We make toys for a large retail brand that reopens our price every year. It wants a foldable mini camera quadcopter for beginners, for flying indoors and in calm air.

1. Volume is 200,000 a year. Our aim is a factory cost of US$9 with battery, without handset or charging lead.
2. Folded, with guards off and propellers on, it must fit a box space 85 mm long, 105 mm wide and 40 mm high. In flight, with guards on, it may span 155 mm each way.
3. Ready to fly with guards, it weighs at most 55 g.
4. It hovers for 0.13 h on a 3.7 V rechargeable battery, at an average of 11 W.
5. The battery changes by hand and charges outside the aircraft. It must protect itself against over-charge, deep discharge and shorts. Our charging lead has three blades (plus, temperature, minus) at 2.5 mm pitch, each 0.6 x 1.6 mm and 4 mm long.
6. It sends live 720P video to a phone and holds its height. The view is set by hand anywhere from level to straight down, and stays there.
7. It survives 10 N upward on one landing point, 5 N from a finger on an open arm, 10 N on the camera's face and 20 N pushing the battery home.
8. The arms fold by hand and stay put, open or folded.
9. Guards come off by hand, and keep the propellers off a wall met at 0.5 m/s. A blocked propeller must not burn its motor.
10. The nose must be recognisable in a dim room.
11. Repairs need only a cross-head screwdriver.

The maker is a general toy factory with moulding, stamping, die casting, painting, welding, sewing and assembly, and local suppliers of motors, batteries, electronics, springs, rubber, turned parts and packaging.

## Design

**What the numbers ask for**

The energy is 11 W x 0.13 h = 1.43 Wh, or 386 mAh at 3.7 V. That points to a 400 mAh lithium-polymer cell of 20 x 35 x 8 mm and 9.4 g. I budget 47.5 g for the whole aircraft, so each rotor lifts 11.9 g in hover. A landing at 20 g then gives 0.0475 x 20 x 9.81 = 9.3 N, which agrees with the 10 N asked for on one foot.

**Propellers that still fit the box**

Ideal hover power falls as the propeller grows. A 35 mm propeller would need 45/35, or 29 % more power than a 45 mm one, and the battery has nothing to spare. The folded aircraft sets the upper limit. With the blades laid across the body, the front motors stand 23.4 mm from the middle, so 22.4 mm blades leave 1.9 mm between left and right tips. Blades of 24 mm would overlap. I take 44.8 mm across.

**Which way the arms fold**

Arms that drop about level hinges would hang the motors 18 mm below the seam with their discs on edge. Blades parked upright would reach 18 + 22 = 40 mm down, and with nearly 10 mm of canopy above the seam that makes 50 mm against a limit of 40. Parked level, they would make the length 2 x (23.7 + 14 sin 35° + 22.4 cos 35°) = 100 mm against 85. Vertical hinges keep the height unchanged.

The pivots stand at 25.1 mm from the middle across and 23.7 mm fore and aft, with 18.1 mm to each motor. Open at 35 degrees, the motors lie on a 105 mm diagonal. The front arms fold back 130.5 degrees and the rear arms forward 128.5 degrees, so both pods of a side stand at the waist, 1.4 mm apart.

The battery must therefore lie lengthways. Its 24 mm case fits the 31 mm waist, while a 48 mm pack set crossways would run into the pods, whose inner faces are 18.4 mm from the middle.

**Motors under a price ceiling**

Brushless motors would last longer, but each needs a three-phase controller. The price aim decides for four 7 x 16.5 mm brushed coreless motors, each switched by one transistor and driving its propeller directly.

Hover takes about 0.6 mN m at 24,000 rpm, against 0.7 mN m rated. Full throttle is estimated at 26 g a rotor, or 104 g in all, about twice the weight. The controller limits each motor to 2.2 A and stops a blocked one after 0.2 s. At that limit the aircraft draws about 9.3 A, within the 10 A of cell and connector.

**A hinge that holds without clamping**

Each arm turns on a moulded 3.06 mm post between two lugs. The pivot screw pulls the upper lug on to the post's top, so tightening it does not pinch the arm.

A finger's 5 N at the motor becomes 5 x 18.1 / 3.1 = 29 N at the outer edge of the stop wall, which is 1.4 mm thick. A tongue in the arm's floor carries a ridge that rests part way up a 45 degree ramp at both ends of travel. It presses the arm on to its stop, and about 36 mN m turns it out. The motor's reaction is at most 1.5 mN m.

**Getting wires past a moving pivot**

The arm splits at mid height, so the leads are laid in before it is closed. They pass a closed sleeve round the post on the stop side and wind on to it as the arm folds. Their groove makes the upper half handed. The lower half is the same at all four corners, as is the guard, which saves tools and serves the price aim. Slack lies in a hairpin over the flight board, and the leads end in plugs.

**Camera and nose**

A servo for the tilt would cost money and mass, so the view is set by hand. Two stub pins turn in O-rings squeezed 0.2 mm between lower shell and upper frame, which gives bearing and friction together. I estimate 4 mN m. A 0.8 g camera with its centre 3 mm off the axis would ask under 0.5 mN m at 20 g. Fingers on the pins stop it at level and at straight down. Two white 3 mm LEDs mark the nose.

**Battery and boards**

The pack slides in from the tail, and two sprung latches hold it. The bay's end wall takes the push and also grips the blade header, so the solder joints do not. The protection board and a socket for the charging blades sit inside the pack. A thermistor on the cell uses the middle blade.

The flight board, 22 x 49.8 mm, lies above the battery with its barometer under a foam block for height hold. The Wi-Fi board sits low in the nose, close to the camera, and a ribbon with a loop of slack joins them. The flight and Wi-Fi boards each have a wire aerial led along a side wall and pressed into two moulded clips there.

**Materials and moulds**

At 200,000 a year every shaped plastic piece is injection moulded. Body, arms, camera and pack case are ABS: stiff in 0.9 to 1.1 mm walls, and easy to screw, weld and cement. Propellers and guards are polypropylene, which bends on impact. Shells, lugs and arms part on one seam plane, so their forks and hollows draw straight out. The painted shoulder band is heat-staked to the frame.

**Building and opening it**

The lower shell receives the Wi-Fi board, camera, lights and four finished arms. The upper frame closes over camera and arms with four pivot screws. The flight board goes on, the plugs are pressed in from above, and the canopy is held by three screws from below. Propellers, guards and battery come last.

For service, the battery comes out first, because the canopy's tail screw is reached through the empty bay. Unplugged leads then let an arm be changed without soldering.

**Check against the brief**

The model still lacks two changes called for below: the weight saving and the larger cell.

- Cost: not costed. Quoted parts and moulding times must be added up against the US$9 before release. Brushed motors, hand tilt and shared arm and guard tools serve it.
- Folded size: met, 75 x 93 x 35 mm with blades across the body, against 85 x 105 x 40 mm.
- Flying span: met, about 149 x 137 mm against 155 mm each way.
- Mass: to be weighed. The budget is 47.5 g and I estimate that the finished pieces come nearer 52 g, both under 55 g.
- Hover time and power: missed at the estimated weight. 400 mAh / 2.9 A = 0.138 h, at 10.7 W, but that empties the cell and leaves little current for video. At 52 g, hover power rises by (52/47.5)^1.5, or 15 %, and the time falls to about 0.12 h, which would miss. Before release the aircraft must come down to 48 g, where 10.7 x (48/47.5)^1.5 = 10.9 W, and within that weight its cell must gain a reserve over 400 mAh. More than these 4 g must be saved, since a larger cell is heavier; where has to be worked out, as thinner walls cost strength. The last 0.1 W rests on an estimate, so hover power is to be measured.
- Battery change, protection and charging lead: met in layout; protection to be tested. The socket's slots suit blades of 0.6 x 1.6 mm at 2.5 mm pitch and are 4.4 mm deep, for blades 4 mm long.
- Video and height hold: to be tested. Tilt range: met, 90 degrees; the friction that holds it is to be tested.
- Landing, 10 N: to be tested. Above its rounded tip the foot sees 10 N / 1.33 mm² = 7.5 MPa, but the arm and post also carry 10 x 18.1 = 181 N mm. What stress that gives where the arm is hollowed beside the post has still to be worked out.
- Finger on an arm, 5 N: to be tested. The stop wall is estimated at 35 MPa, close to what ABS bears. The stress at its root must be calculated before moulds are cut, and the wall made thicker than 1.4 mm if no margin is left.
- Camera, 10 N: to be tested. The pins see only about 4 MPa; their supports are unproven, and the bending of bearers and hangers needs its own sum.
- Battery push, 20 N: to be tested at the end wall.
- Folding by hand and staying put: to be tested. The detent's torque is an estimate, and its tongue may wear or creep. How much torque remains after long storage decides whether the tongue must be thicker.
- Guards off by hand: met in layout, with the pull to be tested. They must come off before folding.
- Wall at 0.5 m/s: to be tested. At that speed 52 g carry 0.5 x 52 x 0.5² = 6.5 mJ. Struts 2.2 mm deep near the collar and 2.9 mm from the blade tips would close that gap at an estimated 1.7 N. That absorbs 0.5 x 1.7 x 2.9 = 2.5 mJ, or about 0.3 m/s. The struts therefore stand 8 mm from the tips. Their length makes them about 1.15 times as flexible, and their depth of 1.75 mm (2.2/1.75)³ = 2.0 times, which leaves (1.7/2.9) / (1.15 x 2.0) = 0.25 N/mm. Closing the gap now takes 0.5 x 0.25 x 8² = 8 mJ, and the 6.5 mJ are spent at √(2 x 6.5 x 0.25) = 1.8 N. A wall met nose first also pushes the front arms toward their fold, with 1.8 x 18.1 cos 35° = 27 mN m. A detent tongue 1.15 mm thick would give way at about 20 mN m; at 1.4 mm it holds 20 x (1.4/1.15)³ = 36 mN m. Struts and detent both rest on estimates. The guards' size costs about 0.1 g in all, which counts toward the 48 g.
- Blocked propeller: to be tested.
- Nose lights: fitted; visibility to be tested.
- Repair with one screwdriver: met for arms and for the flight and Wi-Fi boards. Glued aerials would have to be cut loose, so clips on frame and shell hold them, and they pull out by hand. The clips' grip is to be tested. The cemented camera and the welded pack are changed whole.

design.py (build123d, millimetres) builds the pieces and their assembly, and ends with product, the parts list, where each made piece names the folder of its shop programs. Its other words: bodies: what moves as one, the first standing still; joins: how the copies of a body hold; joints: a tree, each at 0 in the pose drawn; after: joints that move first; holds_by: the pair that keeps a setting, or hand, or load; lifted: off the floor for this move; flexible: thin and springy; stops: copies that meet at the end of a range; followers: pushed along until they touch; cables: drawn only; order: each copy with the way it comes from, and how far; show: about six seconds of the product at work; set: formed after fitting; comes_out: pulls right out; in_place: wound, tied or threaded where it sits; limbs: a latch, tab or flap that bends as part of its piece; yearly: how many are made in a year; spec: the ratings, loads, sizes and flows of such a product; drives: what moves each axis; balances: it walks, flies, swims or balances; tolerances: datums, sizes and fits that matter, by piece. Part 1 of 2:

FILE: design.py
"""Foldable mini camera quadcopter. The nose points to -y. Body and arm pieces have their origin on the seam plane."""
import functools
import math

from build123d import *


# Mouldings
WALL = 0.9
DRAFT = 1.5
RIB, RIB_DRAFT = 1.1, 0.6
SEAM = 18  # height of the plane on which shells, lugs and arms part
PEG, PEG_CLEAR = 1.5, 1.7  # locating pegs and their holes
SCREW, PILOT, SCREW_CLEAR, HEAD_ROOM, BOSS = 1.4, 1.1, 1.6, 3.1, 3.2  # thread-forming screws
LEAD_IN = 0.3
ON_FLOOR = (Align.CENTER, Align.CENTER, Align.MIN)
HANGING = (Align.CENTER, Align.CENTER, Align.MAX)

# Plan of the body on the seam, right half from the nose: x, y, corner radius, and the lean of the side that ends there
NOSE_PLAN = [(7.5, -38.8, 10, 29), (15.2, -37.2, 3.5, 24), (19.2, -32, 3.5, 13), (19.4, -25, 40, 3), (18.5, -6.6, 1.2, 3), (17.3, -4.6, 1.2, 8)]
BODY_PLAN = NOSE_PLAN + [(15.5, 4, 1.2, 13), (21.1, 12.6, 1.2, 5), (17.7, 32.2, 3, 7), (12, 34.4, 8, 5), (0, 36.3, 45, 5)]
CANOPY_PLAN = NOSE_PLAN + [(13.9, 11.6, 0.9, 13), (16, 19, 1.2, 2), (14.2, 28, 2.6, 2), (10.6, 29.8, 5, 2), (0, 30.8, 45, 2)]
SHELL_LEAN = 2.5
BELLY = -12.5
BAY_FLOOR = BELLY + WALL
CHIN = ((0, -38.5, -3.9), (0, -0.73, -0.68))  # facets of the lower shell: a point and the outward normal
CHEEK = ((18.8, -31.8, -5.8), (0.48, -0.67, -0.56))
BILGE = ((20.4, 0, -7.3), (0.76, 0, -0.65))

# Canopy
CROWN = [(-42, 3.3, 48), (-32, 6.7, 72), (-22, 8.7, 92), (-12, 9.5, 100), (-2, 9.7, 100), (8, 9.5, 100), (18, 9, 100), (28, 8.1, 100), (38, 6.8, 100)]  # y, z, radius across
CROWN_WALL, CANOPY_EDGE = 1, 0.8
APRON = ((12, 11.4, 8.7), (0.33, 0.13, 0.93))  # the facet between crown and shoulder band
TAIL_CENTRE, TAIL_RADIUS, TAIL_TOP, TAIL_SLOPE = -25, 52.2, 8.2, 27
SKIRT_END = -27.5
BUTTON_Y, BUTTON_D, BUTTON_SLIT, BUTTON_NECK, BUTTON_ROOT = 9.8, 8.6, 0.5, 6.2, 19
DISH_RADIUS, DISH_DEPTH = 18, 0.3
PLUNGER, PLUNGER_GAP = 1.8, 0.2  # the gap outlasts the tolerances of canopy and switch
CANOPY_PEG = (5.5, 27.4)
NOSE_SCREW, WELL_FLOOR = (16, -29.6), 1
TAIL_SCREW, TAIL_SEAT, DRIVER_HOLE = (0, 21), 1.45, 3.2  # from below, through frame and flight board into the canopy

# Upper frame and shoulder band
FRAME_TOP = 5.3
FRAME_OPENING = [(18, -30, 0.5, 0), (18.1, -25, 40, 0), (17.2, -7.6, 0.5, 0), (15, -4.6, 1, 0), (11.6, 11.4, 3, 0), (14.7, 19.4, 2, 0), (13.4, 25.4, 2, 0)]
SHOULDER_FROM = 7  # the shoulder is hollow behind this
DECK, FRONT_BAR, FRONT_WEB, WAIST_BAR, SPINE = 1, 4, 2.9, 3.6, 4
BAND_FROM, BAND_LEAN, BAND_RADIUS, BAND_TOP = 4.9, 8, 180, (14, 8)
BAND_PEGS, STAKE_D, STAKE_H = [(16.4, 13.4), (13.2, 30.4)], 2.4, 0.6
NOTCH, NOTCH_PITCH, NOTCH_FIRST, NOTCH_FROM = 1, 2.2, 6.8, 32.2
FIT = 0.1  # gap between mouldings that lie side by side

# Folds
PIVOT_X, PIVOT_Y = 25.1, 23.7
ARM_ANGLE, ARM_LENGTH = 35, 18.1
FOLD = {-1: 130.5, 1: 128.5}  # the front arms meet the waist, the rear arms the shoulder
LUG_R, LUG_FLARE, LUG_ROOT = 5, (1, 11), 14.5  # flare on the open side and on the stop side
LUG_TOP, LUG_BEVEL, BEVEL_FADE, LUG_BOTTOM, LUG_FLOOR = 6.2, 1.2, 6, -5.3, -4.2  # the bevel fades toward the body at this angle
STOP_WALL, STOP_END = 1.4, 3.1
POST_D, POST_BORE, POST_TOP, THRUST_R = 3.06, 3.26, 3.9, 2.7
SCREW_SEAT = 4.9
# Detent: a ridge on a tapered tongue in the arm's floor rides a track on the lower lug. At either end it stays part way up the track's ramp,
# which holds the arm on its stop and up against the upper lug; about 36 mN m turn it out
TONGUE_W, TONGUE_T, TONGUE_TIP_T, TONGUE_TIP, TONGUE_ROOT, TONGUE_SLIT = 3.8, 1.4, 1.1, 3.1, 10.2, 0.4
RIDGE_TO, RIDGE_H, RIDGE_LAND, RIDGE_RAMP, RIDGE_PRELOAD, TRACK_R = 4, 0.6, 0.4, 45, 0.2, 4.7

# Arms and motor pods
ARM_W, ARM_H, ARM_BEVEL = 6.8, 3.4, 0.7
FORK, TRACK_TOP = ARM_H + 0.02, -ARM_H - 0.2
WAY_W, WAY_H, WAY_FROM, WAY_FLOOR = 4.8, 2.2, TONGUE_TIP - TONGUE_SLIT, -1.3  # the leads' way inside the arm
SLEEVE_R, GROOVE_H, GROOVE_END = 2.5, 1.6, 210  # the leads' groove round the pivot's sleeve keeps its width up to the full fold
ARM_SCREW, ARM_SCREW_X, ARM_PILOT, ARM_BOSS, ARM_HEAD_ROOM = 1.2, 11.55, 0.95, 2.9, 2.5  # joins the halves from below
ARM_SCREW_SEAT, ARM_BOSS_END = -3, -1.9  # the boss ends above the detent's tongue
POD_R, POD_TOP, POD_BOTTOM, POD_TIP_R, POD_EYE = 4.95, 8.5, -12.7, 4.1, 4.4
WINDOW_W, WINDOW_SILL = 3.5, 4.7
SEAT_R, SEAT_TOP, SEAT_BOTTOM = 4.75, -3, -6.6  # the guard's seat
DUCT_W, DUCT_R, DUCT_WAY = 3.8, 5.35, 1.8  # the rib in which the leads climb
FOOT_D = 1.5

# 716 coreless motor
MOTOR_D, MOTOR_L, MOTOR_TOP, MOTOR_SEAT, SHAFT_D, SHAFT_L = 7, 16.5, 7.5, 6.95, 1, 5
MOTOR_PLAY = 0.3  # between the end cap and the lower lip
MOTOR_SEAT_LIMITS = [-0.045, 0.04]

# Propellers: radius, chord, blade angle
BLADE = [(1, 2.6, 42), (2.6, 4, 37), (5, 6, 29), (8, 7.7, 23), (11, 8.5, 19), (14, 8.5, 16), (17, 7.7, 13.5), (19.3, 6.4, 12), (21, 4.7, 11), (22, 2.8, 10.5), (22.4, 1, 10)]
BLADE_Z, BLADE_CONE, BLADE_T, BLADE_EDGE, CAMBER = 14, 1.5, 0.85, 0.5, 0.05
HUB_D, HUB_NECK, HUB_BOTTOM, HUB_TOP = 3.9, 3.2, 9.4, 17.3
HUB_BORE, HUB_LIMITS = SHAFT_D - 0.03, [-0.045, 0.015]

# Guards
RAIL = [(0, 33.7, 2.5), (12, 33.6, 2.5), (25, 33.4, 2.5), (37, 33.1, 2.4), (50, 32.9, 2.4), (60, 33.2, 2.1), (69, 33.6, 1.9), (78, 33.9, 1.7), (87, 34, 1.5)]  # angle, radius, width
RAIL_Z, RAIL_TILT, RAIL_H, RAIL_BALL = 18.7, 5, 1.8, 2.8
RAIL_MARKS = [(-50, 2), (0, 1.2), (50, 2)]  # ejector marks: angle and diameter
STRUT_ANGLE = 50
STRUT = [(5.2, -4.4, 5, 1.8), (9.3, -3.1, 4.9, 1.75), (13.6, -1.4, 4.6, 1.65), (18.1, 0.8, 4.3, 1.65), (22.3, 3.4, 4.1, 1.6), (26, 6.6, 3.8, 1.5), (29, 10.3, 3.4, 1.35), (31, 14.2, 2.8, 1.2),
         (31.6, 17.2, 2.7, 1.2), (32, 19.2, 3.4, 1.5), (32.7, 20.5, 5.4, 1.4)]  # radius, z, width, depth
STRUT_SLOTS = [((8.5, 1.3), (10.7, 1.25)), ((14.7, 1.15), (29.3, 0.6))]  # radius and half width at each end
COLLAR_R, COLLAR_GRIP, COLLAR_RELIEF = 5.9, 0.04, -4.1  # a closed ring, which dips under the arm
TAB_W, TAB_T, TAB_TOP, TAB_LIP, TAB_ROOT, TAB_SLIT = 4.2, 1.1, 0.9, 0.5, -4.4, 0.7
HOOK_W, HOOK_R, HOOK_SILL = 2, 4.6, -1.3  # the tab's barb and its window in the pod

# Nose lights: 3 mm LEDs
LIGHT_X, LIGHT_BACK, LED_D, LED_FLANGE, LED_LEG = 11.3, -33.2, 3, 3.8, 2
BEZEL_D, BEZEL_FRONT, BEZEL_CUP, BEZEL_DEPTH = 7.2, -39, 5.2, 1.1

# Camera
CAMERA_Y, CAMERA_Z, CAMERA_POSE, CAMERA_RANGE = -31.2, -6, 25, 90
CAMERA_R, CAMERA_FRONT, CAMERA_BACK, CAMERA_CAP, LENS_RING, LENS_EYE = 5.5, 5.3, 1.4, 3.1, 3.2, 2.2
CHIN_OPENING = [(3, -9), (3.6, -6.6), (5.5, -4.8), (5.5, -2), (4, 0.8), (3, 3.6)]  # right half, from the tilt axis
DIMPLE, DIMPLE_SIZE, DIMPLE_DEPTH = (7.6, -34.8), (1.2, 1.4), 0.3  # the ovals in the chin, either side of the camera
CHIN_BROW = -3.8  # the opening's top in the nose: the level view is free to 25 degrees up
STUB_D, STUB_END, STOP_FINGER, FINGER_T = 2.7, 8.4, 3.2, 1.4
RING_BORE, RING_CORD, RING_SQUEEZE = 2, 1, 0.2  # O-ring 2 x 1 on each stub pin: bearing and friction
BEARER_X, BEARER_L = 5.7, 6  # the plates that carry the stub pins
SENSOR, SENSOR_T, SENSOR_SEAT, LENS_D, LENS_L, MODULE_PLAY = 6, 2, 0.3, 4.6, 3.7, 0.3
CAP_KEY, CAP_KEY_X, RIBBON_T = (1.1, 2.4, 1), 3.85, 0.2

# Battery pack, 48 x 33 x 11 over its latches
PACK_L, PACK_SPAN, PACK_H, PACK_W, PACK_FRONT, PACK_PLAY, PACK_WALL, PACK_LIP = 48, 33, 11, 24, -12.5, 0.25, 1, 1.4
PACK_REAR, PACK_SPLIT = PACK_FRONT + PACK_L, BAY_FLOOR + PACK_H / 2
LATCH_X, LATCH_T, LATCH_H, LATCH_ROOT, BARB, CATCH_Y = 13.6, 1.8, 4.6, 17.5, 0.8, 31
CATCH_X = LATCH_X + LATCH_T + 0.15
BARB_ROOM = 0.35  # between barb and catch when the pack is home
DIRECTOR_W, DIRECTOR_H = 0.5, 0.4  # the ridge on the lid's rim that starts the ultrasonic weld
WELD_LAND, WELD_DEPTH = 0.4, 0.17  # the step in the tray's rim that takes its melt
CELL, CELL_Y = (20, 35, 8), 15.4
THERMISTOR, THERMISTOR_AT = (3.6, 6, 0.5), (5.4, 5)  # taped on the cell
# Blade connector: plus, thermistor, minus
BLADE_PITCH, CONTACT_T, CONTACT_H, CONTACT_L, FUNNEL = 2.5, 0.6, 1.6, 4, 0.5
PACK_SOCKET, SOCKET_FRONT = (10, 6, 3.4), PACK_FRONT + PACK_WALL
HEADER_W, HEADER_T, HEADER_NECK = 9.4, 2.2, 7.4
BULKHEAD_TOP, BULKHEAD_WINGS = -3.4, 12  # the bay's end wall, which holds the header, and its returns along the pack
HEADER_BACK = PACK_FRONT - WALL - FIT
HEADER_PINS = [(k * BLADE_PITCH, HEADER_BACK - HEADER_T / 2) for k in (-1, 0, 1)]

# Boards
BOARD_T = 0.8
FLIGHT_W, FLIGHT_FRONT, FLIGHT_REAR, FLIGHT_Z = 22, -26, 23.8, 2.4
FLIGHT_SCREWS, FLIGHT_BOSS = [(-8.4, -23.4), (8.4, -23.4)], 3.7
FLIGHT_RESTS = [(-9.2, 0), (9.2, 0)]
WIFI_W, WIFI_FRONT, WIFI_REAR, WIFI_Z = 31, -25.9, -13.7, -9
WIFI_SCREWS, WIFI_REST = [(-13.2, -16), (13.2, -16)], (7, -25.2)
WIFI_SCALLOP = (12, 0.4)  # radius and depth: the front edge makes way for the tilting camera
GUARDIAN_W, GUARDIAN_FRONT, GUARDIAN_REAR = 20, -11.3, -2.8  # the cell's protection board
GUARDIAN_Z = PACK_SPLIT - PACK_SOCKET[2] / 2 - BOARD_T
GUARDIAN_PINS, GUARDIAN_HOLE = [(-8.2, -9.4), (8.2, -9.4)], 1.6
PACK_SOCKET_PINS = [(k * BLADE_PITCH, -9.4) for k in (-1, 0, 1)]
CELL_PADS = [(-8.2, -5.3), (8.2, -5.3)]
THERMISTOR_PADS = [(6, -8.7), (6, -10.1)]
# Molex Pico-EZmate 78171 and 78172: the plug is pressed in from above, and its leads leave level with the board
PLUG_PITCH, SOCKET_BACK, SOCKET_MOUTH, SOCKET_H, PLUG_H, PLUG_LEADS, PLUG_GRIP = 1.2, 2, 2.5, 1.4, 1.65, 1, 0.04
SOCKET_X = 5.9
MOTOR_SOCKET_Y = {-1: -11.4, 1: 18}
LIGHT_SOCKET, LINK_SOCKET, WIFI_SOCKET = (0, -22.4, 0), (7.6, -18.1, 90), (10.6, -21.9, 90)  # x, y, turn
RIBBON_SOCKET, RIBBON_SIZE = (0, -19.5), (12.2, 5.7, 2)  # Hirose FH12-18S
SWITCH_SIZE, SWITCH_STEM, SWITCH_TRAVEL = (4.2, 2.8, 1.4), 0.5, 0.25
BAROMETER, FOAM, FOAM_R = (0.4, 3.6), (6, 6, 3), 1
AERIAL_D, FLIGHT_AERIAL, WIFI_AERIAL = 0.6, (9.7, 2.6), (-14.2, -19.8)
CLIP_W, FLIGHT_CLIPS, WIFI_CLIPS = 2.4, [(16.5, -9.5, 4.7), (17.3, -22.5, 4.6)], [(-16.6, -8, -5.6), (-14.3, 1.5, -4)]  # where the aerials lie in their clips
LEAD_D, MOTOR_LEAD_D = 0.5, 0.7  # 30 and 28 AWG
SLACK_R, SLACK_L = 2.5, 5  # the hairpin in which a motor's leads lie over the flight board
VENTS, VENT_PITCH, VENT_W, VENT_ROWS = 7, 3, 1.4, [(-19.2, 8), (-3, 13), (11.5, 13), (27, 6)]  # middle and length of each row

QUARTERS = {"front left": (-1, -1), "front right": (1, -1), "rear left": (-1, 1), "rear right": (1, 1)}
BLADE_ANGLES = {"front left": 130, "front right": 50, "rear left": 56, "rear right": 121}


def tan(angle):
    return math.tan(math.radians(angle))


def polar(radius, angle):
    return radius * math.cos(math.radians(angle)), radius * math.sin(math.radians(angle))


def pair(x, *rest):
    """A place and its mirror image across the body's middle."""
    return [(x, *rest), (-x, *rest)]


def arm_place(sx, sy):
    """Frame of an open arm on the seam plane: origin on the pivot, x toward the motor."""
    x, y = polar(1, ARM_ANGLE)
    return Location((sx * PIVOT_X, sy * PIVOT_Y, 0), (0, 0, math.degrees(math.atan2(sy * y, sx * x))))


def at_four_pivots(shape, front=None):
    """A feature of the rear right fork, mirrored to all four; front: its shape there, if that differs."""
    right = [shape.moved(arm_place(1, 1)), (front or shape).moved(arm_place(1, 1)).mirror(Plane.XZ)]
    return right + [s.mirror(Plane.YZ) for s in right]


def plan(corners, z, inset=0.0, lean=None):
    """The outline at height z: each side stands in by its lean and by inset."""
    right = [Vector(x, y) for x, y, *_ in corners]
    points = [Vector(-right[0].X, right[0].Y), *right] + ([Vector(-right[-1].X, right[-1].Y)] if right[-1].X else [])
    leans = [c[3] if lean is None else lean for c in (*corners, corners[-1])]
    sides = []
    for a, b, angle in zip(points, points[1:], leans):
        normal = Vector(a.Y - b.Y, b.X - a.X).normalized()
        sides.append((normal, normal.dot(a) + abs(z) * tan(angle) + inset / math.cos(math.radians(angle))))
    if not right[-1].X:
        sides.append((Vector(1, 0), 0))
    half = []
    for (m, p), (n, q), corner in zip(sides, sides[1:], corners):
        turn = m.X * n.Y - m.Y * n.X
        half.append(((p * n.Y - q * m.Y) / turn, (m.X * q - n.X * p) / turn, max(corner[2] - math.copysign(inset, turn if corner[0] else 1), 0.3)))
    whole = half + [(-x, y, r) for x, y, r in half[::-1] if x > 0.01]
    with BuildSketch() as outline:
        Polygon(*[(x, y) for x, y, _ in whole], align=None)
        for x, y, r in whole:
            fillet(outline.vertices().sort_by_distance((x, y, 0))[0], r)
    return outline.face().moved(Pos(0, 0, z))


def hull(corners, start, end, inset=0.0, lean=None):
    with BuildPart() as solid:
        loft([plan(corners, start, inset, lean), plan(corners, end, inset, lean)], ruled=True)
    return solid.part


def facet(where, inset=0.0, side=1):
    (x, y, z), (a, b, c) = where
    return Plane((side * x, y, z), z_dir=(side * a, b, c)).offset(-inset)


def egg(near, far):
    """Two circles on the x axis, (x, radius) each, joined by their tangents."""
    (a, r), (b, s) = near, far
    angle = math.degrees(math.acos((r - s) / (b - a)))
    p, q = Vector(a, 0) + polar(r, angle), Vector(b, 0) + polar(s, angle)
    with BuildSketch() as outline:
        with BuildLine():
            ThreePointArc(p, (a - r, 0), (p.X, -p.Y))
            Line((p.X, -p.Y), (q.X, -q.Y))
            ThreePointArc((q.X, -q.Y), (b + s, 0), q)
            Line(q, p)
        make_face()
    return outline.face()


# ---------------------------------------------------------------- forks

def lug_plan(radius, z, spread=0):
    """A lug in its arm's frame. The arm folds toward -y; the stop wall is on +y."""
    fold, stop = (angle + spread for angle in LUG_FLARE)
    a, b = Vector(polar(radius, -90 + fold)), Vector(polar(radius, 90 - stop))
    with BuildSketch() as outline:
        with BuildLine():
            ThreePointArc(a, (radius, 0), b)
            Polyline(b, (-LUG_ROOT, b.Y + (LUG_ROOT + b.X) * tan(stop)), (-LUG_ROOT, a.Y - (LUG_ROOT + a.X) * tan(fold)), a)
        make_face()
    return outline.face().moved(Pos(0, 0, z))


def lug(height, bevel, fade=0):
    radius = LUG_R - abs(height) * tan(DRAFT)
    with BuildPart() as solid:
        loft([lug_plan(LUG_R, 0), lug_plan(radius, height)], ruled=True)
        loft([lug_plan(radius - bevel + abs(height), 0, fade), lug_plan(radius - bevel, height, fade)], ruled=True, mode=Mode.INTERSECT)
    return solid.part


def fork_plan(z):
    """The room between the lugs: open on the folding side, with the stop wall's end against the open arm."""
    fold, stop = LUG_FLARE
    draft = abs(z) * tan(DRAFT)
    inside, flank, edge = LUG_R - STOP_WALL - draft, ARM_W / 2 - draft, LUG_R + 0.05 - draft
    a, b = Vector(math.sqrt(inside**2 - flank**2), flank), Vector(polar(inside, 90 - stop))
    with BuildSketch() as outline:
        with BuildLine():
            RadiusArc(a, b, -inside)
            Polyline(b, (-LUG_ROOT + draft, b.Y + (LUG_ROOT - draft + b.X) * tan(stop)), (-LUG_ROOT + draft, -edge - (LUG_ROOT - draft) * tan(fold)),
                     (LUG_R + 1, -edge + (LUG_R + 1) * tan(fold)), (LUG_R + 1, LUG_R), (STOP_END + draft, LUG_R), (STOP_END + draft, flank), a)
        make_face()
    return outline.face().moved(Pos(0, 0, z))


@functools.cache
def forks(depth):
    with BuildPart() as room:
        loft([fork_plan(0), fork_plan(depth)], ruled=True)
    return at_four_pivots(room.part)


@functools.cache
def lug_pockets():
    """They core out the upper lugs from below"""
    with BuildPart() as pocket:
        with BuildSketch(Plane.XY.offset(FORK)):
            Polygon((-3, -3.4), (-3, 3.4), (-4, 3.5), (-8.4, -3.4), align=None)
        extrude(amount=LUG_TOP - FORK - RIB, taper=DRAFT)
    return at_four_pivots(pocket.part)


def pivots(z):
    return [(sx * PIVOT_X, sy * PIVOT_Y, z) for sx, sy in QUARTERS.values()]


def ridge(start, end):
    """The detent's ridge under an arm, along x"""
    land, flank = RIDGE_LAND / 2, RIDGE_H / tan(RIDGE_RAMP)
    with BuildPart() as wedge:
        with BuildSketch(Plane.YZ.offset(start)):
            with Locations((0, -ARM_H)):
                Polygon((-land - flank, 0), (-land, -RIDGE_H), (land, -RIDGE_H), (land + flank, 0), align=None)
        extrude(amount=end - start)
    return wedge.part


def pivot_post(fold):
    """Detent track, thrust ring and post of one lower lug"""
    # Each ramp lies along the ridge's flank, and reaches under it by the preload
    foot = RIDGE_LAND / 2 - (RIDGE_PRELOAD - LUG_FLOOR - ARM_H - RIDGE_H) / tan(RIDGE_RAMP)
    with BuildPart() as ramp:
        with BuildSketch(Plane.YZ):
            with Locations((-foot, LUG_FLOOR)):
                Polygon((0, 0), (1, 0), (1, 1), (-1 / tan(RIDGE_RAMP), 1), align=None)
        extrude(amount=LUG_R)
    with BuildPart() as post:
        with BuildSketch(Plane.XY.offset(LUG_FLOOR)):
            Circle(TRACK_R)
            Polygon((0, 0), *[polar(2 * TRACK_R, angle) for angle in (-fold - 3, -fold / 2, 3)], align=None, mode=Mode.INTERSECT)
        extrude(amount=TRACK_TOP - LUG_FLOOR)
        add([ramp.part, ramp.part.mirror(Plane.XZ).rotate(Axis.Z, -fold)], mode=Mode.SUBTRACT)
        with BuildSketch(Plane.XY.offset(LUG_FLOOR)):
            Circle(THRUST_R)
        extrude(amount=TRACK_TOP - LUG_FLOOR)
        with Locations((0, 0, TRACK_TOP)):
            Cone(POST_D / 2, POST_D / 2 - (POST_TOP - TRACK_TOP) * tan(RIB_DRAFT), POST_TOP - TRACK_TOP, align=ON_FLOOR)
        chamfer(post.edges().sort_by(Axis.Z)[-1], LEAD_IN / 2)
        with Locations((0, 0, POST_TOP)):
            Cone(PILOT / 2 - 0.05, PILOT / 2 + 0.01, POST_TOP + 1, align=HANGING, mode=Mode.SUBTRACT)
    return post.part


# ---------------------------------------------------------------- nose lights

def bezels(side):
    """The halves of both light bezels above (1) or below (-1) the seam."""
    with BuildPart() as bezel:
        with BuildSketch() as section:
            Polygon((0, BEZEL_FRONT), (BEZEL_D / 2 - 0.3, BEZEL_FRONT), (BEZEL_D / 2 + 0.2, LIGHT_BACK), (0, LIGHT_BACK), align=None)
            fillet(section.vertices().group_by(Axis.Y)[0].sort_by(Axis.X)[-1], 0.6)
        revolve(axis=Axis.Y)
        split(bisect_by=Plane.XY, keep=Keep.TOP if side > 0 else Keep.BOTTOM)
    return [bezel.part.moved(Pos(*place)) for place in pair(LIGHT_X, 0)]


def light_bores():
    """Cup and bore for both LEDs."""
    bore = LED_D / 2 + 0.05
    with BuildPart() as seat:
        with BuildSketch():
            Polygon((0, BEZEL_FRONT - 1), (BEZEL_CUP / 2 + 0.2, BEZEL_FRONT - 1), (BEZEL_CUP / 2, BEZEL_FRONT + 0.1), (bore, BEZEL_FRONT + BEZEL_DEPTH),
                    (bore, LIGHT_BACK + RIB + 0.3), (0, LIGHT_BACK + RIB + 0.3), align=None)
        revolve(axis=Axis.Y)
    return [seat.part.moved(Pos(*place)) for place in pair(LIGHT_X, 0)]


def light_cradles(depth):
    """A rib before and behind each LED's flange, from the seam into a shell"""
    with BuildPart() as cradles:
        with BuildSketch():
            with Locations(*pair(LIGHT_X, LIGHT_BACK + 0.6), *pair(LIGHT_X, LIGHT_BACK - 1.6)):
                Rectangle(LED_D + 2 * RIB, RIB - 0.1)
        extrude(amount=depth, taper=-RIB_DRAFT)
    return cradles.part


# ---------------------------------------------------------------- canopy

def crown_section(y, z, radius):
    half = 22
    sag = radius - math.sqrt(radius**2 - half**2)
    with BuildSketch(Plane.XZ.offset(-y)) as section:
        with BuildLine():
            ThreePointArc((-half, z - sag), (0, z), (half, z - sag))
            Polyline((half, z - sag), (half, -5), (-half, -5), (-half, z - sag))
        make_face()
    return section.sketch


def crown_height(y):
    return next(z0 + (z1 - z0) * (y - y0) / (y1 - y0) for (y0, z0, _), (y1, z1, _) in zip(CROWN, CROWN[1:]) if y <= y1)


@functools.cache
def canopy_body(share=0.0):
    """The canopy's skin as a solid; share 1 gives the room inside its wall."""
    inset, drop = share * WALL, share * CROWN_WALL
    with BuildPart() as crown:
        loft([crown_section(y, z - drop, radius) for y, z, radius in CROWN])
    with BuildPart() as aprons:
        with Locations((2, BAND_FROM, 0)):
            Box(18, 30, 12, align=Align.MIN)
        split(bisect_by=facet(APRON, inset))
        mirror(about=Plane.YZ)
    with BuildPart() as skin:
        add(hull(CANOPY_PLAN, 0, 10, inset))
        add(crown.part, mode=Mode.INTERSECT)
        if not share:
            fillet(skin.faces().sort_by(SortBy.AREA)[-2:].sort_by(Axis.Z)[-1].edges(), CANOPY_EDGE)
        add(aprons.part, mode=Mode.SUBTRACT)
        with BuildSketch(Plane.YZ):
            with Locations((TAIL_CENTRE + TAIL_RADIUS, TAIL_TOP - drop)):
                Polygon((-3, 3 * tan(TAIL_SLOPE)), (8, -8 * tan(TAIL_SLOPE)), (8, 3 * tan(TAIL_SLOPE)), align=None)
        revolve(axis=Axis((0, TAIL_CENTRE, 0), (0, 0, 1)), mode=Mode.SUBTRACT)
    return skin.part


@functools.cache
def frame_room():
    """What the upper frame takes from under the canopy."""
    with BuildPart() as room:
        with BuildSketch(Plane.YZ):
            Polygon((SKIRT_END - FIT - tan(3), -1), (45, -1), (45, FRAME_TOP), (SKIRT_END - FIT + FRAME_TOP * tan(3), FRAME_TOP), align=None)
        extrude(amount=30, both=True)
    return room.part


def make_canopy():
    with BuildPart() as inside:
        add(light_cradles(8))
        with BuildSketch():
            with Locations(*pair(NOSE_SCREW[0] + 2, NOSE_SCREW[1])):
                SlotCenterToCenter(4, BOSS)
        extrude(amount=8, taper=-RIB_DRAFT)
        add(canopy_body(0.5), mode=Mode.INTERSECT)
    with BuildPart() as canopy:
        add(canopy_body())
        add(bezels(1))
        add(canopy_body(1), mode=Mode.SUBTRACT)
        add(inside.part)
        add(frame_room(), mode=Mode.SUBTRACT)
        add(light_bores(), mode=Mode.SUBTRACT)
        with Locations(*pair(*NOSE_SCREW, 0)):
            Cone(PILOT / 2 + 0.01, PILOT / 2 - 0.05, 4.5, align=ON_FLOOR, mode=Mode.SUBTRACT)
        with Locations(*pair(*CANOPY_PEG, FRAME_TOP)):
            Cylinder(BOSS / 2 - 0.4, 2, align=ON_FLOOR)
            Cylinder(PEG / 2, 2, align=HANGING)
        chamfer(canopy.edges().filter_by(GeomType.CIRCLE).filter_by_position(Axis.Z, FRAME_TOP - 2.1, FRAME_TOP - 1.9), LEAD_IN)
        with BuildSketch(Plane.XY.offset(FLIGHT_Z + BOARD_T)):  # boss of the tail screw
            with Locations(TAIL_SCREW):
                Circle(BOSS / 2)
        extrude(amount=crown_height(TAIL_SCREW[1]) - CROWN_WALL / 2 - FLIGHT_Z - BOARD_T, taper=-RIB_DRAFT)
        with Locations((*TAIL_SCREW, FLIGHT_Z + BOARD_T)):
            Cone(PILOT / 2 + 0.01, PILOT / 2 - 0.05, 4.5, align=ON_FLOOR, mode=Mode.SUBTRACT)
        # Power button: a dished disc on a tongue, with its plunger
        top = crown_height(BUTTON_Y)
        with Locations((0, BUTTON_Y, top - 0.4)):
            Cone(BUTTON_D / 2 - 2, BUTTON_D / 2 - 0.6, 0.9, align=HANGING)
        with BuildSketch(Plane.XY.offset(top - 1)):
            with Locations((0, BUTTON_Y)):
                Circle(PLUNGER / 2)
        extrude(amount=FLIGHT_Z + BOARD_T + SWITCH_SIZE[2] + SWITCH_STEM + PLUNGER_GAP - top + 1, taper=DRAFT)
        with BuildSketch(Plane.YZ):
            with Locations((BUTTON_Y, top - DISH_DEPTH + DISH_RADIUS)):
                Circle(DISH_RADIUS)
                Rectangle(BUTTON_D / 2 - 0.8, 2 * DISH_RADIUS, align=(Align.MIN, Align.MAX), mode=Mode.INTERSECT)
        revolve(axis=Axis((0, BUTTON_Y, 0), (0, 0, 1)), mode=Mode.SUBTRACT)
        with BuildSketch(Plane.XY.offset(FRAME_TOP + 1)):
            for grow, mode in ((BUTTON_SLIT, Mode.ADD), (0, Mode.SUBTRACT)):
                with Locations((0, BUTTON_Y)):
                    Circle(BUTTON_D / 2 + grow, mode=mode)
                    Rectangle(BUTTON_NECK + 2 * grow, BUTTON_ROOT - BUTTON_Y, align=(Align.CENTER, Align.MIN), mode=mode)
        extrude(amount=5, mode=Mode.SUBTRACT)
    return canopy.part


# ---------------------------------------------------------------- upper frame and shoulder band

@functools.cache
def frame_opening():
    return hull(FRAME_OPENING, 0, FRAME_TOP + 1, lean=-1)


@functools.cache
def shoulder_room(share=1.0):
    """The hollow under the shoulder's ledge"""
    with BuildPart() as room:
        with BuildSketch():
            with Locations((0, SHOULDER_FROM - (1 - share) * WALL)):
                Rectangle(60, 40, align=(Align.CENTER, Align.MIN))
        extrude(amount=FRAME_TOP - share * RIB, taper=DRAFT)
        add(hull(BODY_PLAN, 0, FRAME_TOP, share * RIB), mode=Mode.INTERSECT)
    return room.part


def stub_seats():
    """Both seats of the camera's O-rings"""
    with BuildPart() as seats:
        with BuildSketch(Plane.YZ):
            with Locations((CAMERA_Y, CAMERA_Z)):
                Circle(RING_BORE / 2 + RING_CORD - RING_SQUEEZE)
        extrude(amount=STUB_END + FIT, both=True)
    return seats.part


def aerial_clips(places, depth):
    """Blocks on a side wall, each with a slot that narrows downward: the aerial is pressed in from above and wedges there"""
    half = AERIAL_D / 2 + 0.02
    with BuildPart() as clips:
        for x, y, z in places:
            with BuildSketch(Plane.XY.offset(z + 0.4)):
                with Locations((x, y)):
                    Rectangle(CLIP_W, RIB)
            extrude(amount=-depth, taper=-RIB_DRAFT)
            with BuildSketch(Plane.XZ.offset(-y)):
                with Locations((x, z)):
                    Polygon((-half - 0.08, 0.5), (half + 0.08, 0.5), (half - 0.08, -0.5), (-half + 0.08, -0.5), align=None)
            extrude(amount=RIB, both=True, mode=Mode.SUBTRACT)
    return clips.part


def make_upper_frame():
    rear = FRAME_OPENING[-1][1]
    with BuildPart() as lugs:
        add(at_four_pivots(lug(LUG_TOP, LUG_BEVEL, BEVEL_FADE)))
        extrude(plan(BODY_PLAN, FRAME_TOP, -FIT / 2), amount=2, dir=(0, 0, 1), mode=Mode.SUBTRACT)
    with BuildPart() as spine:
        Box(SPINE, rear + 1, DECK, align=(Align.CENTER, Align.MIN, Align.MIN))
        with BuildSketch(Plane.XY.offset(DECK)):
            with Locations((0, rear)):
                Rectangle(SPINE, 2 * RIB)
        extrude(amount=FRAME_TOP - DECK, taper=1)
        add(frame_opening(), mode=Mode.INTERSECT)
    with BuildPart() as frame:
        add(hull(BODY_PLAN, 0, FRAME_TOP))
        split(bisect_by=Plane((0, SKIRT_END, 0), z_dir=(0, 1, -tan(3))))
        add(lugs.part)
        add(frame_opening(), mode=Mode.SUBTRACT)
        add(shoulder_room(), mode=Mode.SUBTRACT)
        with Locations((0, SKIRT_END + FIT, 0)):  # front bar of the deck
            Box(2 * FRAME_OPENING[1][0] + WALL, FRONT_BAR, DECK, align=(Align.CENTER, Align.MIN, Align.MIN))
            Box(2 * FRAME_OPENING[1][0] + WALL, RIB, FRONT_WEB, align=(Align.CENTER, Align.MIN, Align.MIN))
        add(forks(FORK) + lug_pockets(), mode=Mode.SUBTRACT)
        with Locations(*pivots(LUG_TOP)):
            CounterBoreHole(SCREW_CLEAR / 2, HEAD_ROOM / 2, LUG_TOP - SCREW_SEAT)
            Cone(HEAD_ROOM / 2, HEAD_ROOM / 2 + LEAD_IN, LEAD_IN, align=HANGING, mode=Mode.SUBTRACT)
        with Locations(*pivots(FORK)):
            Cone(POST_D / 2 + 0.1, POST_D / 2 - 0.05, POST_TOP - FORK, align=ON_FLOOR, mode=Mode.SUBTRACT)
        # Waist bar and spine, which carry the flight board and roof the battery bay
        Box(30, WAIST_BAR, DECK, align=ON_FLOOR)
        add(spine.part)
        with BuildSketch(Plane.YZ):  # runner that keeps the pack down, with a lead-in
            low = BAY_FLOOR + PACK_H + PACK_PLAY
            Polygon((-WAIST_BAR / 2, 0), (-WAIST_BAR / 2, low), (rear - 2, low), (rear, 0), align=None)
        extrude(amount=SPINE / 2, both=True)
        with Locations(*[(x, y, FLIGHT_Z) for x, y in FLIGHT_SCREWS]):
            Cylinder(BOSS / 2, FLIGHT_BOSS, align=HANGING)
            Cylinder(PILOT / 2, FLIGHT_BOSS, align=HANGING, mode=Mode.SUBTRACT)
        with Locations(TAIL_SCREW):
            Cylinder(HEAD_ROOM / 2 + DECK, FLIGHT_Z, align=ON_FLOOR)
            Cylinder(HEAD_ROOM / 2, 2 * TAIL_SEAT, mode=Mode.SUBTRACT)
            Cylinder(SCREW_CLEAR / 2, FLIGHT_Z, align=ON_FLOOR, mode=Mode.SUBTRACT)
        with Locations(*FLIGHT_RESTS):
            Cylinder(PEG / 2, FLIGHT_Z, align=ON_FLOOR)
        # Hangers that press on the camera's O-rings, each with the stop for the level view
        with BuildSketch(mode=Mode.PRIVATE) as hangers:
            with Locations((BEARER_X, CAMERA_Y - BEARER_L / 2)):
                Rectangle(RIB, SKIRT_END - CAMERA_Y + BEARER_L / 2 + 1, align=Align.MIN)
            with Locations((BEARER_X, CAMERA_Y + FINGER_T / 2 + CAMERA_Z * tan(RIB_DRAFT) / 2)):
                Rectangle(STUB_END - BEARER_X, RIB, align=Align.MIN)
            mirror(about=Plane.YZ)
        extrude(hangers.sketch, amount=DECK)
        extrude(hangers.sketch, amount=CAMERA_Z + STOP_FINGER - 1, taper=RIB_DRAFT)
        with BuildSketch():
            with Locations(*pair(BEARER_X + RIB / 2, CAMERA_Y)):
                Rectangle(RIB, BEARER_L)
        extrude(amount=CAMERA_Z, taper=RIB_DRAFT)
        add(stub_seats(), mode=Mode.SUBTRACT)
        add(aerial_clips(FLIGHT_CLIPS, 1.4))
        # Holes for the pegs of canopy and band
        with Locations(*[place for peg in (CANOPY_PEG, *BAND_PEGS) for place in pair(*peg, FRAME_TOP)]):
            Cylinder(PEG_CLEAR / 2, RIB, align=HANGING, mode=Mode.SUBTRACT)
    return frame.part


def make_shoulder_band(staked=True):
    """Its four pegs pass the frame's ledge and are heat-staked under it."""
    with BuildPart() as band:
        loft([plan(BODY_PLAN, FRAME_TOP), plan(BODY_PLAN, FRAME_TOP, 3 * tan(BAND_LEAN)).moved(Pos(0, 0, 3))], ruled=True)
        with Locations((0, BAND_TOP[0], BAND_TOP[1] - BAND_RADIUS)):
            Sphere(BAND_RADIUS, rotation=(0, 90, 0), mode=Mode.INTERSECT)
        split(bisect_by=Plane((0, BAND_FROM, 0), z_dir=(0, 1, 0)))
        extrude(plan(CANOPY_PLAN, FRAME_TOP, -FIT), amount=4, dir=(0, 0, 1), mode=Mode.SUBTRACT)
        with BuildSketch(Plane.XY.offset(FRAME_TOP)):
            with Locations(*[place for k in range(3) for place in pair(NOTCH_FIRST + k * NOTCH_PITCH, NOTCH_FROM + 0.3 * (2 - k))]):
                Rectangle(NOTCH, 5, align=(Align.CENTER, Align.MIN))
        extrude(amount=3, mode=Mode.SUBTRACT)
        with Locations(*[place for peg in BAND_PEGS for place in pair(*peg, FRAME_TOP - RIB)]):
            Cylinder(PEG / 2, RIB, align=ON_FLOOR)
            if staked:
                Cylinder(STAKE_D / 2, STAKE_H, align=HANGING)
            else:
                Cylinder(PEG / 2, STAKE_H * (STAKE_D / PEG) ** 2, align=HANGING)
        if not staked:
            chamfer(band.edges().group_by(Axis.Z)[0], LEAD_IN)
    return band.part


# ---------------------------------------------------------------- lower shell

@functools.cache
def shell_body(share=0.0):
    """The lower shell's skin as a solid; share 1 gives the room inside its wall."""
    inset = share * WALL
    with BuildPart() as skin:
        add(hull(BODY_PLAN, 0, BELLY + inset, inset, SHELL_LEAN))
        for cut in (facet(CHIN, inset), *[facet(f, inset, side) for f in (CHEEK, BILGE) for side in (1, -1)]):
            split(bisect_by=cut, keep=Keep.BOTTOM)
    return skin.part


@functools.cache
def bay_mouth():
    """The tail's opening for the battery pack and its latches"""
    with BuildPart() as mouth:
        for half, depth, start in ((PACK_W / 2 + PACK_PLAY + 0.2, BAY_FLOOR, CATCH_Y - 1), (CATCH_X + 0.08, PACK_SPLIT - PACK_PLAY, CATCH_Y - 1)):
            with BuildSketch():
                with Locations((0, start)):
                    Rectangle(2 * half, 10, align=(Align.CENTER, Align.MIN))
            extrude(amount=depth, taper=1)
    return mouth.part


def screw_wells():
    """The nose screws go in from below."""
    with BuildPart() as wells:
        with Locations(*pair(*NOSE_SCREW, -WELL_FLOOR)):
            Cone(HEAD_ROOM / 2 - BELLY * tan(RIB_DRAFT), HEAD_ROOM / 2, -BELLY, align=HANGING)
    return wells.part


def chin_dimples():
    with BuildPart() as dimples:
        with BuildSketch():
            with Locations(*pair(*DIMPLE)):
                Ellipse(*DIMPLE_SIZE)
        extrude(amount=BELLY)
        split(bisect_by=facet(CHIN, DIMPLE_DEPTH))
    return dimples.part


def bulkhead():
    """The bay's end wall with its two returns. The battery header slides down into its slot"""
    rail, lean = PACK_W / 2 + PACK_PLAY, (BULKHEAD_TOP - PACK_SPLIT) * tan(RIB_DRAFT)
    with BuildPart() as wall:
        with BuildSketch(Plane.XY.offset(BULKHEAD_TOP)):
            with Locations((0, PACK_FRONT - WALL + lean)):
                Rectangle(2 * (rail + RIB - lean), BULKHEAD_WINGS, align=(Align.CENTER, Align.MIN))
            with Locations((0, PACK_FRONT - lean)):
                Rectangle(2 * (rail + FIT), BULKHEAD_WINGS, align=(Align.CENTER, Align.MIN), mode=Mode.SUBTRACT)
        extrude(amount=BELLY - BULKHEAD_TOP, taper=-RIB_DRAFT)
        with BuildSketch(Plane.XZ.offset(-HEADER_BACK)):
            half, sill = (HEADER_NECK + FIT) / 2, PACK_SPLIT - PACK_SOCKET[2] / 2 - LEAD_IN
            side = [(half, sill), (half + FIT / 2, BULKHEAD_TOP - 0.6), (half + 0.6, BULKHEAD_TOP)]
            Polygon(*side, *[(-x, z) for x, z in side[::-1]], align=None)
        extrude(amount=2, both=True, mode=Mode.SUBTRACT)
    return wall.part


def make_lower_shell():
    rail = PACK_W / 2 + PACK_PLAY
    with BuildPart() as inside:
        add(light_cradles(-10))
        with BuildSketch():  # wells of the nose screws
            with Locations(*pair(NOSE_SCREW[0] + 2, NOSE_SCREW[1])):
                SlotCenterToCenter(4, HEAD_ROOM + 2 * WALL)
        extrude(amount=BELLY, taper=-RIB_DRAFT)
        with BuildSketch(Plane.XY.offset(CAMERA_Z)):  # bearers of the camera
            with Locations(*pair(BEARER_X + RIB / 2, CAMERA_Y - 1)):
                Rectangle(RIB - 0.1, BEARER_L + 3)
        extrude(amount=BELLY - CAMERA_Z, taper=-RIB_DRAFT)
        with BuildSketch(Plane.XY.offset(CAMERA_Z - FINGER_T / 2)):  # stops for the downward view
            with Locations(*pair(BEARER_X + 2, CAMERA_Y - STOP_FINGER - 0.5)):
                Rectangle(3, 3)
        extrude(amount=-4, taper=-RIB_DRAFT)
        add(bulkhead())
        with BuildSketch(Plane.XY.offset(BAY_FLOOR + 2.4)):  # rails of the battery bay
            with Locations(*pair(rail + WALL / 2, PACK_FRONT - WALL / 2)):
                Rectangle(WALL, 50, align=(Align.CENTER, Align.MIN))
        extrude(amount=-3)
        with BuildSketch(Plane.XY.offset(-FIT)):  # catches for the pack's latches
            with Locations(*pair(CATCH_X + 1.5, CATCH_Y + 1.5)):
                Rectangle(4, 3)
        extrude(amount=BELLY, taper=-RIB_DRAFT)
        with Locations(*[(x, y, WIFI_Z) for x, y in WIFI_SCREWS]):
            Cylinder(BOSS / 2, 3, align=HANGING)
        add(aerial_clips(WIFI_CLIPS, 10))
        with Locations(*pair(*WIFI_REST, WIFI_Z)):
            Cylinder(PEG / 2, 3, align=HANGING)
        add(shell_body(0.5), mode=Mode.INTERSECT)
    with BuildPart() as shell:
        add(shell_body())
        add(bezels(-1))
        add(at_four_pivots(lug(LUG_BOTTOM, 0.4)))
        add(shell_body(1), mode=Mode.SUBTRACT)
        add(forks(LUG_FLOOR), mode=Mode.SUBTRACT)
        add(inside.part)
        add(at_four_pivots(pivot_post(FOLD[1]), pivot_post(FOLD[-1])))
        add(light_bores(), mode=Mode.SUBTRACT)
        add(stub_seats(), mode=Mode.SUBTRACT)
        add(bay_mouth(), mode=Mode.SUBTRACT)
        add(camera_opening(), mode=Mode.SUBTRACT)
        add(screw_wells(), mode=Mode.SUBTRACT)
        add(chin_dimples(), mode=Mode.SUBTRACT)
        with Locations(*pair(*NOSE_SCREW, 0)):
            Cylinder(SCREW_CLEAR / 2, 2, align=HANGING, mode=Mode.SUBTRACT)
        with Locations(*[(x, y, WIFI_Z) for x, y in WIFI_SCREWS]):
            Cylinder(PILOT / 2, WIFI_Z - BELLY, align=HANGING, mode=Mode.SUBTRACT)
        with BuildSketch(Plane.XY.offset(BELLY)):  # vents under the Wi-Fi board and the battery
            for y, length in VENT_ROWS:
                with Locations((0, y)):
                    with GridLocations(VENT_PITCH, 0, VENTS, 1):
                        SlotOverall(length, VENT_W, rotation=90)
            with Locations(TAIL_SCREW):
                Circle(DRIVER_HOLE / 2)
        extrude(amount=WALL, mode=Mode.SUBTRACT)
    return shell.part


@functools.cache
def camera_opening():
    with BuildPart() as opening:
        with BuildSketch(Plane.XY.offset(CHIN_BROW)) as outline:
            with Locations((0, CAMERA_Y)):
                Polygon(*CHIN_OPENING, *[(-x, y) for x, y in CHIN_OPENING[::-1]], align=None)
            fillet(outline.vertices(), 1.5)
        extrude(amount=BELLY - 1 - CHIN_BROW, taper=-RIB_DRAFT)
    return opening.part


# ---------------------------------------------------------------- arms

def arm_beam(height, bevel):
    with BuildPart() as beam:
        with BuildSketch():
            with Locations((ARM_LENGTH / 2, 0)):
                SlotCenterToCenter(ARM_LENGTH, ARM_W)
        extrude(amount=height, taper=DRAFT)
        chamfer(beam.edges().group_by(Axis.Z)[-1 if height > 0 else 0], bevel)
    return beam.part


def post_bore():
    """Through both halves, with the post's own draft"""
    with BuildPart() as bore:
        Cone(POST_BORE / 2, POST_BORE / 2 - 2 * ARM_H * tan(RIB_DRAFT), 2 * ARM_H)
    return bore.part


def way_plan(end):
    with BuildSketch() as outline:
        with Locations((WAY_FROM, 0)):
            Rectangle(end - WAY_FROM, WAY_W, align=(Align.MIN, Align.CENTER))
    return outline.sketch


@functools.cache
def upper_room():
    """The hollow of an arm's upper half. The leads pass the post outside a closed sleeve, on the stop side, and wind on to it as the arm folds"""
    seat, mouth = MOTOR_SEAT / 2, MOTOR_D / 2 + 0.15
    leave = Vector(polar(SLEEVE_R, GROOVE_END))
    with BuildPart() as room:
        extrude(way_plan(ARM_LENGTH), amount=WAY_H, taper=DRAFT)
        with BuildSketch():
            Polygon((0, 0), (STOP_END + 0.5, 0), (STOP_END + 0.5, LUG_R), (-LUG_R, LUG_R), (-LUG_R, -LUG_R),
                    leave + polar(4, GROOVE_END + 90), leave, align=None)
            Circle(SLEEVE_R, mode=Mode.SUBTRACT)
        extrude(amount=GROOVE_H)
        add(post_bore())
        with BuildSketch(Plane.XZ):
            with Locations((ARM_LENGTH, 0)):
                Polygon((0, 0), (mouth, 0), (seat + 0.03, 1), (seat, WINDOW_SILL - 2.5), (seat, MOTOR_TOP), (0, MOTOR_TOP), align=None)
        revolve(axis=Axis((ARM_LENGTH, 0, 0), (0, 0, 1)))
    return room.part


@functools.cache
def lower_room():
    """The hollow of an arm's lower half: the tongue's well, the leads' way and duct, and the motor's room"""
    bore, end = MOTOR_D / 2 + 0.05, MOTOR_TOP - MOTOR_L - MOTOR_PLAY
    with BuildPart() as room:
        extrude(way_plan(TONGUE_ROOT + FIT), amount=-ARM_H, taper=DRAFT)
        extrude(way_plan(ARM_LENGTH), amount=WAY_FLOOR, taper=DRAFT)
        with Locations((TONGUE_ROOT - FIT, 0, ARM_BOSS_END)):  # saddle for the upper half's boss, which clocks the halves
            Box(ARM_LENGTH - TONGUE_ROOT, ARM_BOSS + FIT, -ARM_BOSS_END, align=(Align.MIN, Align.CENTER, Align.MIN))
        with BuildSketch(Plane.XZ):
            with Locations((ARM_LENGTH, 0)):
                Polygon((0, 0), (0, POD_BOTTOM + 1), (bore - 0.6, POD_BOTTOM + 1), (bore - 0.5, end), (bore, end), (bore + FIT, 0), align=None)
        revolve(axis=Axis((ARM_LENGTH, 0, 0), (0, 0, 1)))
        with BuildSketch():
            with Locations((ARM_LENGTH, 0)):
                Rectangle(DUCT_R - WALL, DUCT_WAY, align=(Align.MAX, Align.CENTER))
        extrude(amount=POD_BOTTOM + 1.3, taper=RIB_DRAFT)
        with Locations((ARM_LENGTH, 0)):  # window for the guard's barb
            Box(POD_R + 0.3, HOOK_W + 0.3, -HOOK_SILL, align=(Align.MIN, Align.CENTER, Align.MAX))
    return room.part


def make_upper_arm():
    """For the front left and the rear right."""
    with BuildPart() as pod:
        with BuildSketch():
            with Locations((ARM_LENGTH, 0)):
                Circle(POD_R)
        extrude(amount=POD_TOP, taper=1)
        fillet(pod.edges().sort_by(Axis.Z)[-1], 0.6)
        with BuildSketch(Plane.XY.offset(WINDOW_SILL)):
            with Locations((ARM_LENGTH, 0)):
                Rectangle(3 * POD_R, WINDOW_W)
                Rectangle(WINDOW_W, 3 * POD_R)
        extrude(amount=POD_TOP - WINDOW_SILL, taper=-DRAFT, mode=Mode.SUBTRACT)
        with Locations((ARM_LENGTH, 0, POD_TOP)):
            Cylinder(MOTOR_SEAT / 2 - 0.05, POD_TOP - MOTOR_TOP, align=HANGING)
    with BuildPart() as arm:
        add(arm_beam(ARM_H, ARM_BEVEL))
        add(pod.part)
        add(upper_room(), mode=Mode.SUBTRACT)
        with Locations((ARM_SCREW_X, 0, ARM_BOSS_END)):
            Cone(ARM_BOSS / 2 - 0.04, ARM_BOSS / 2, WAY_H - ARM_BOSS_END, align=ON_FLOOR)
            Cone(ARM_PILOT / 2 + 0.02, ARM_PILOT / 2 - 0.02, 4, align=ON_FLOOR, mode=Mode.SUBTRACT)
        with Locations((ARM_LENGTH, 0)):
            Hole(POD_EYE / 2)
    return arm.part


def make_upper_arm_mirrored():
    """For the front right and the rear left."""
    with BuildPart() as arm:
        add(make_upper_arm().mirror(Plane.XZ))
    return arm.part


def duct_plan(grow=0.0):
    """The duct's outline, from the pod's axis."""
    with BuildSketch() as outline:
        RectangleRounded(DUCT_R + grow, DUCT_W + 2 * grow, 1.1 + grow, align=(Align.MAX, Align.CENTER))
    return outline.sketch

def make_lower_arm():
    with BuildPart() as arm:
        add(arm_beam(-ARM_H, 0.2))
        with BuildSketch(Plane.XZ) as section:
            with Locations((ARM_LENGTH, 0)):
                Polygon((0, 0), (0, -SEAM), (FOOT_D / 2 - 0.1, -SEAM), (FOOT_D / 2 + 0.1, POD_BOTTOM), (POD_TIP_R, POD_BOTTOM), (SEAT_R, SEAT_BOTTOM), (SEAT_R, SEAT_TOP),
                        (POD_R - 0.05, SEAT_TOP), (POD_R, 0), align=None)
            fillet([section.vertices().sort_by_distance((ARM_LENGTH + r, z, 0))[0] for r, z in ((FOOT_D / 2, -SEAM), (FOOT_D / 2, POD_BOTTOM), (POD_TIP_R, POD_BOTTOM))], 0.5)
        revolve(axis=Axis((ARM_LENGTH, 0, 0), (0, 0, 1)))
        extrude(duct_plan().moved(Pos(ARM_LENGTH, 0)), amount=POD_BOTTOM + 0.3, taper=RIB_DRAFT)
        add(lower_room(), mode=Mode.SUBTRACT)
        with BuildSketch(Plane.XZ):  # the detent's tongue
            with Locations((0, -ARM_H)):
                Polygon((TONGUE_TIP, 0), (TONGUE_ROOT + FIT, 0), (TONGUE_ROOT + FIT, TONGUE_T), (RIDGE_TO, TONGUE_TIP_T), (TONGUE_TIP, TONGUE_TIP_T), align=None)
        extrude(amount=TONGUE_W / 2, both=True)
        add(ridge(TONGUE_TIP, RIDGE_TO))
        add(post_bore(), mode=Mode.SUBTRACT)
        with Locations((0, 0, -ARM_H)):
            Cone(POST_BORE / 2 + LEAD_IN, POST_BORE / 2, LEAD_IN, align=ON_FLOOR, mode=Mode.SUBTRACT)
        with Locations((ARM_SCREW_X, 0, ARM_SCREW_SEAT)):
            Cylinder(ARM_HEAD_ROOM / 2, ARM_H + ARM_SCREW_SEAT, align=HANGING, mode=Mode.SUBTRACT)
            Cylinder(ARM_SCREW / 2 + FIT, -ARM_SCREW_SEAT, align=ON_FLOOR, mode=Mode.SUBTRACT)
    return arm.part


# ---------------------------------------------------------------- propellers

def blade_line(radius, chord, angle):
    """Trailing edge, middle and leading edge of the blade's camber line, as (y, z)."""
    y, z = polar(chord / 2, angle)
    height = BLADE_Z + radius * tan(BLADE_CONE)
    return [Vector(-y, height - z), Vector(0, height + CAMBER * chord), Vector(y, height + z)]


def blade_section(radius, chord, angle):
    a, b, c = blade_line(radius, chord, angle)
    stretch = 1 / math.cos(math.radians(angle))
    edge, middle = Vector(0, BLADE_EDGE / 2 * stretch), Vector(0, min(BLADE_T, BLADE_EDGE + chord / 8) / 2 * stretch)
    with BuildSketch(Plane.YZ.offset(radius)) as section:
        with BuildLine():
            ThreePointArc(a + edge, b + middle, c + edge)
            Line(c + edge, c - edge)
            ThreePointArc(c - edge, b - middle, a - edge)
            Line(a - edge, a + edge)
        make_face()
    return section.sketch


def propeller(hand):
    """hand 1 turns anticlockwise, seen from above."""
    with BuildPart() as blade:
        loft([blade_section(*row) for row in BLADE])
    with BuildPart() as prop:
        with BuildSketch(Plane.XZ) as section:
            Polygon((HUB_BORE / 2 + 0.2, HUB_BOTTOM), (HUB_NECK / 2, HUB_BOTTOM), (HUB_D / 2, BLADE_Z - 1.4), (HUB_D / 2, BLADE_Z + 1.5), (HUB_D / 2 - 0.05, HUB_TOP),
                    (HUB_BORE / 2, HUB_TOP), (HUB_BORE / 2 - 0.1, HUB_TOP - 0.1), (0, HUB_TOP - 0.1), (0, MOTOR_TOP + SHAFT_L), (HUB_BORE / 2, MOTOR_TOP + SHAFT_L),
                    (HUB_BORE / 2, HUB_BOTTOM + LEAD_IN), align=None)
            fillet(section.vertices().group_by(Axis.Y)[-1].sort_by(Axis.X)[-1], 1.3)
        revolve(axis=Axis.Z)
        with PolarLocations(0, 2):
            add(blade.part)
    if hand > 0:
        return prop.part
    with BuildPart() as other:
        add(prop.part.mirror(Plane.XZ))
    return other.part


def make_propeller_a():
    return propeller(1)


def make_propeller_b():
    return propeller(-1)


# ---------------------------------------------------------------- guards

def rail_plane():
    return Plane((0, 0, RAIL_Z), x_dir=(1, 0, tan(RAIL_TILT)), z_dir=(-tan(RAIL_TILT), 0, 1))


def rail_point(angle, radius):
    x, y = polar(radius, angle)
    return Vector(x, y, RAIL_Z + x * tan(RAIL_TILT))


def hook_way():
    """The groove in the collar through which the mould reaches the barb's underside"""
    with BuildPart() as groove:
        with BuildSketch(Plane.XY.offset(SEAT_BOTTOM)):
            with Locations((POD_R + 0.3, 0)):
                Rectangle(2, HOOK_W + 0.3, align=(Align.MAX, Align.CENTER))
        extrude(amount=HOOK_SILL + POD_R - HOOK_R + 0.1 - SEAT_BOTTOM, taper=RIB_DRAFT)
    return groove.part


def make_guard():
    rows = [(-angle, radius, width) for angle, radius, width in RAIL[:0:-1]] + RAIL
    with BuildPart() as rail:
        for angle, radius, width in rows:
            outward = (rail_point(angle, radius) - rail_plane().origin).normalized()
            with BuildSketch(Plane(rail_point(angle, radius), x_dir=outward, z_dir=outward.cross(rail_plane().z_dir))):
                RectangleRounded(width, min(RAIL_H, width), min(RAIL_H, width) * 0.42)
        loft()
    with BuildPart() as strut:
        for k, (radius, z, width, depth) in enumerate(STRUT):
            before, after = STRUT[max(k - 1, 0)], STRUT[min(k + 1, len(STRUT) - 1)]
            with BuildSketch(Plane((radius, 0, z), x_dir=(0, 1, 0), z_dir=(after[0] - before[0], 0, after[1] - before[1]))):
                RectangleRounded(width, depth, 0.45)
        loft()
        for slot in STRUT_SLOTS:
            extrude(egg(*slot), amount=RAIL_Z, both=True, mode=Mode.SUBTRACT)
    with BuildPart() as guard:
        with BuildSketch(Plane.XY.offset(SEAT_TOP)):
            Circle(COLLAR_R)
            add(duct_plan(WALL))
        extrude(amount=SEAT_BOTTOM - SEAT_TOP)
        with PolarLocations(0, 2, -STRUT_ANGLE, 4 * STRUT_ANGLE):
            add(strut.part)
        with Locations((0, 0, TAB_ROOT)):  # frees the tab from the ring
            Box(2 * COLLAR_R, TAB_W + 2 * TAB_SLIT, -TAB_ROOT, align=(Align.MIN, Align.CENTER, Align.MIN), mode=Mode.SUBTRACT)
        with BuildSketch(Plane.XZ):  # tab, with a lip for the finger
            with Locations((POD_R + FIT, 0)):
                Polygon((0, SEAT_BOTTOM), (TAB_T - FIT, SEAT_BOTTOM), (TAB_T, HOOK_SILL), (TAB_T + TAB_LIP, TAB_TOP - 0.5), (TAB_T + TAB_LIP, TAB_TOP), (TAB_LIP, TAB_TOP), (0, 0), align=None)
        extrude(amount=TAB_W / 2, both=True)
        add(rail.part)
        with Locations(*[rail_point(angle, radius) for angle, radius, _ in (rows[0], rows[-1])]):
            Sphere(RAIL_BALL / 2)
        for angle, size in RAIL_MARKS:
            radius = next(r for a, r, _ in RAIL if a == abs(angle))
            with BuildSketch(Plane(rail_point(angle, radius - size / 8), z_dir=rail_plane().z_dir).offset(RAIL_H / 2 - 0.2)):
                Circle(size / 2)
            extrude(amount=1, taper=-20, mode=Mode.SUBTRACT)
        with BuildSketch(Plane.XY.offset(SEAT_TOP + 1)):
            Circle(SEAT_R - COLLAR_GRIP)
            add(duct_plan())
        extrude(amount=SEAT_BOTTOM - SEAT_TOP - 2, mode=Mode.SUBTRACT)
        with Locations((-2, 0, COLLAR_RELIEF)):
            Box(COLLAR_R, ARM_W + FIT, 2, align=(Align.MAX, Align.CENTER, Align.MIN), mode=Mode.SUBTRACT)
        add(hook_way(), mode=Mode.SUBTRACT)
        with BuildSketch(Plane.XZ):  # barb with 45 degree ramps
            with Locations((HOOK_R, HOOK_SILL + POD_R - HOOK_R)):
                Polygon((0, 0), (0.8, -0.8), (0.8, 1.1), (0, 0.3), align=None)
        extrude(amount=HOOK_W / 2, both=True)
    return guard.part


# ---------------------------------------------------------------- camera: its optical axis is z, its tilt axis x

def camera_room():
    """The module's square seat, which clocks the picture to the tilt axis; the lens stands free in front of it"""
    with BuildPart() as room:
        for depth, size, draft in ((SENSOR_SEAT + CAMERA_BACK, SENSOR + FIT, 0), (LEAD_IN, SENSOR + FIT + 2 * LEAD_IN, 45)):
            with BuildSketch(Plane.XY.offset(-CAMERA_BACK)):
                Rectangle(size, size)
            extrude(amount=depth, taper=draft)
        with Locations((0, 0, -CAMERA_BACK)):
            Box(2 * CAP_KEY_X + CAP_KEY[0] + FIT, CAP_KEY[1] + FIT, CAP_KEY[2] + LEAD_IN, align=ON_FLOOR)
        with Locations((0, 0, SENSOR_SEAT)):
            Cone(SENSOR / 2 - FIT, LENS_D / 2 + 0.2, LENS_L + MODULE_PLAY, align=ON_FLOOR)
    return room.part
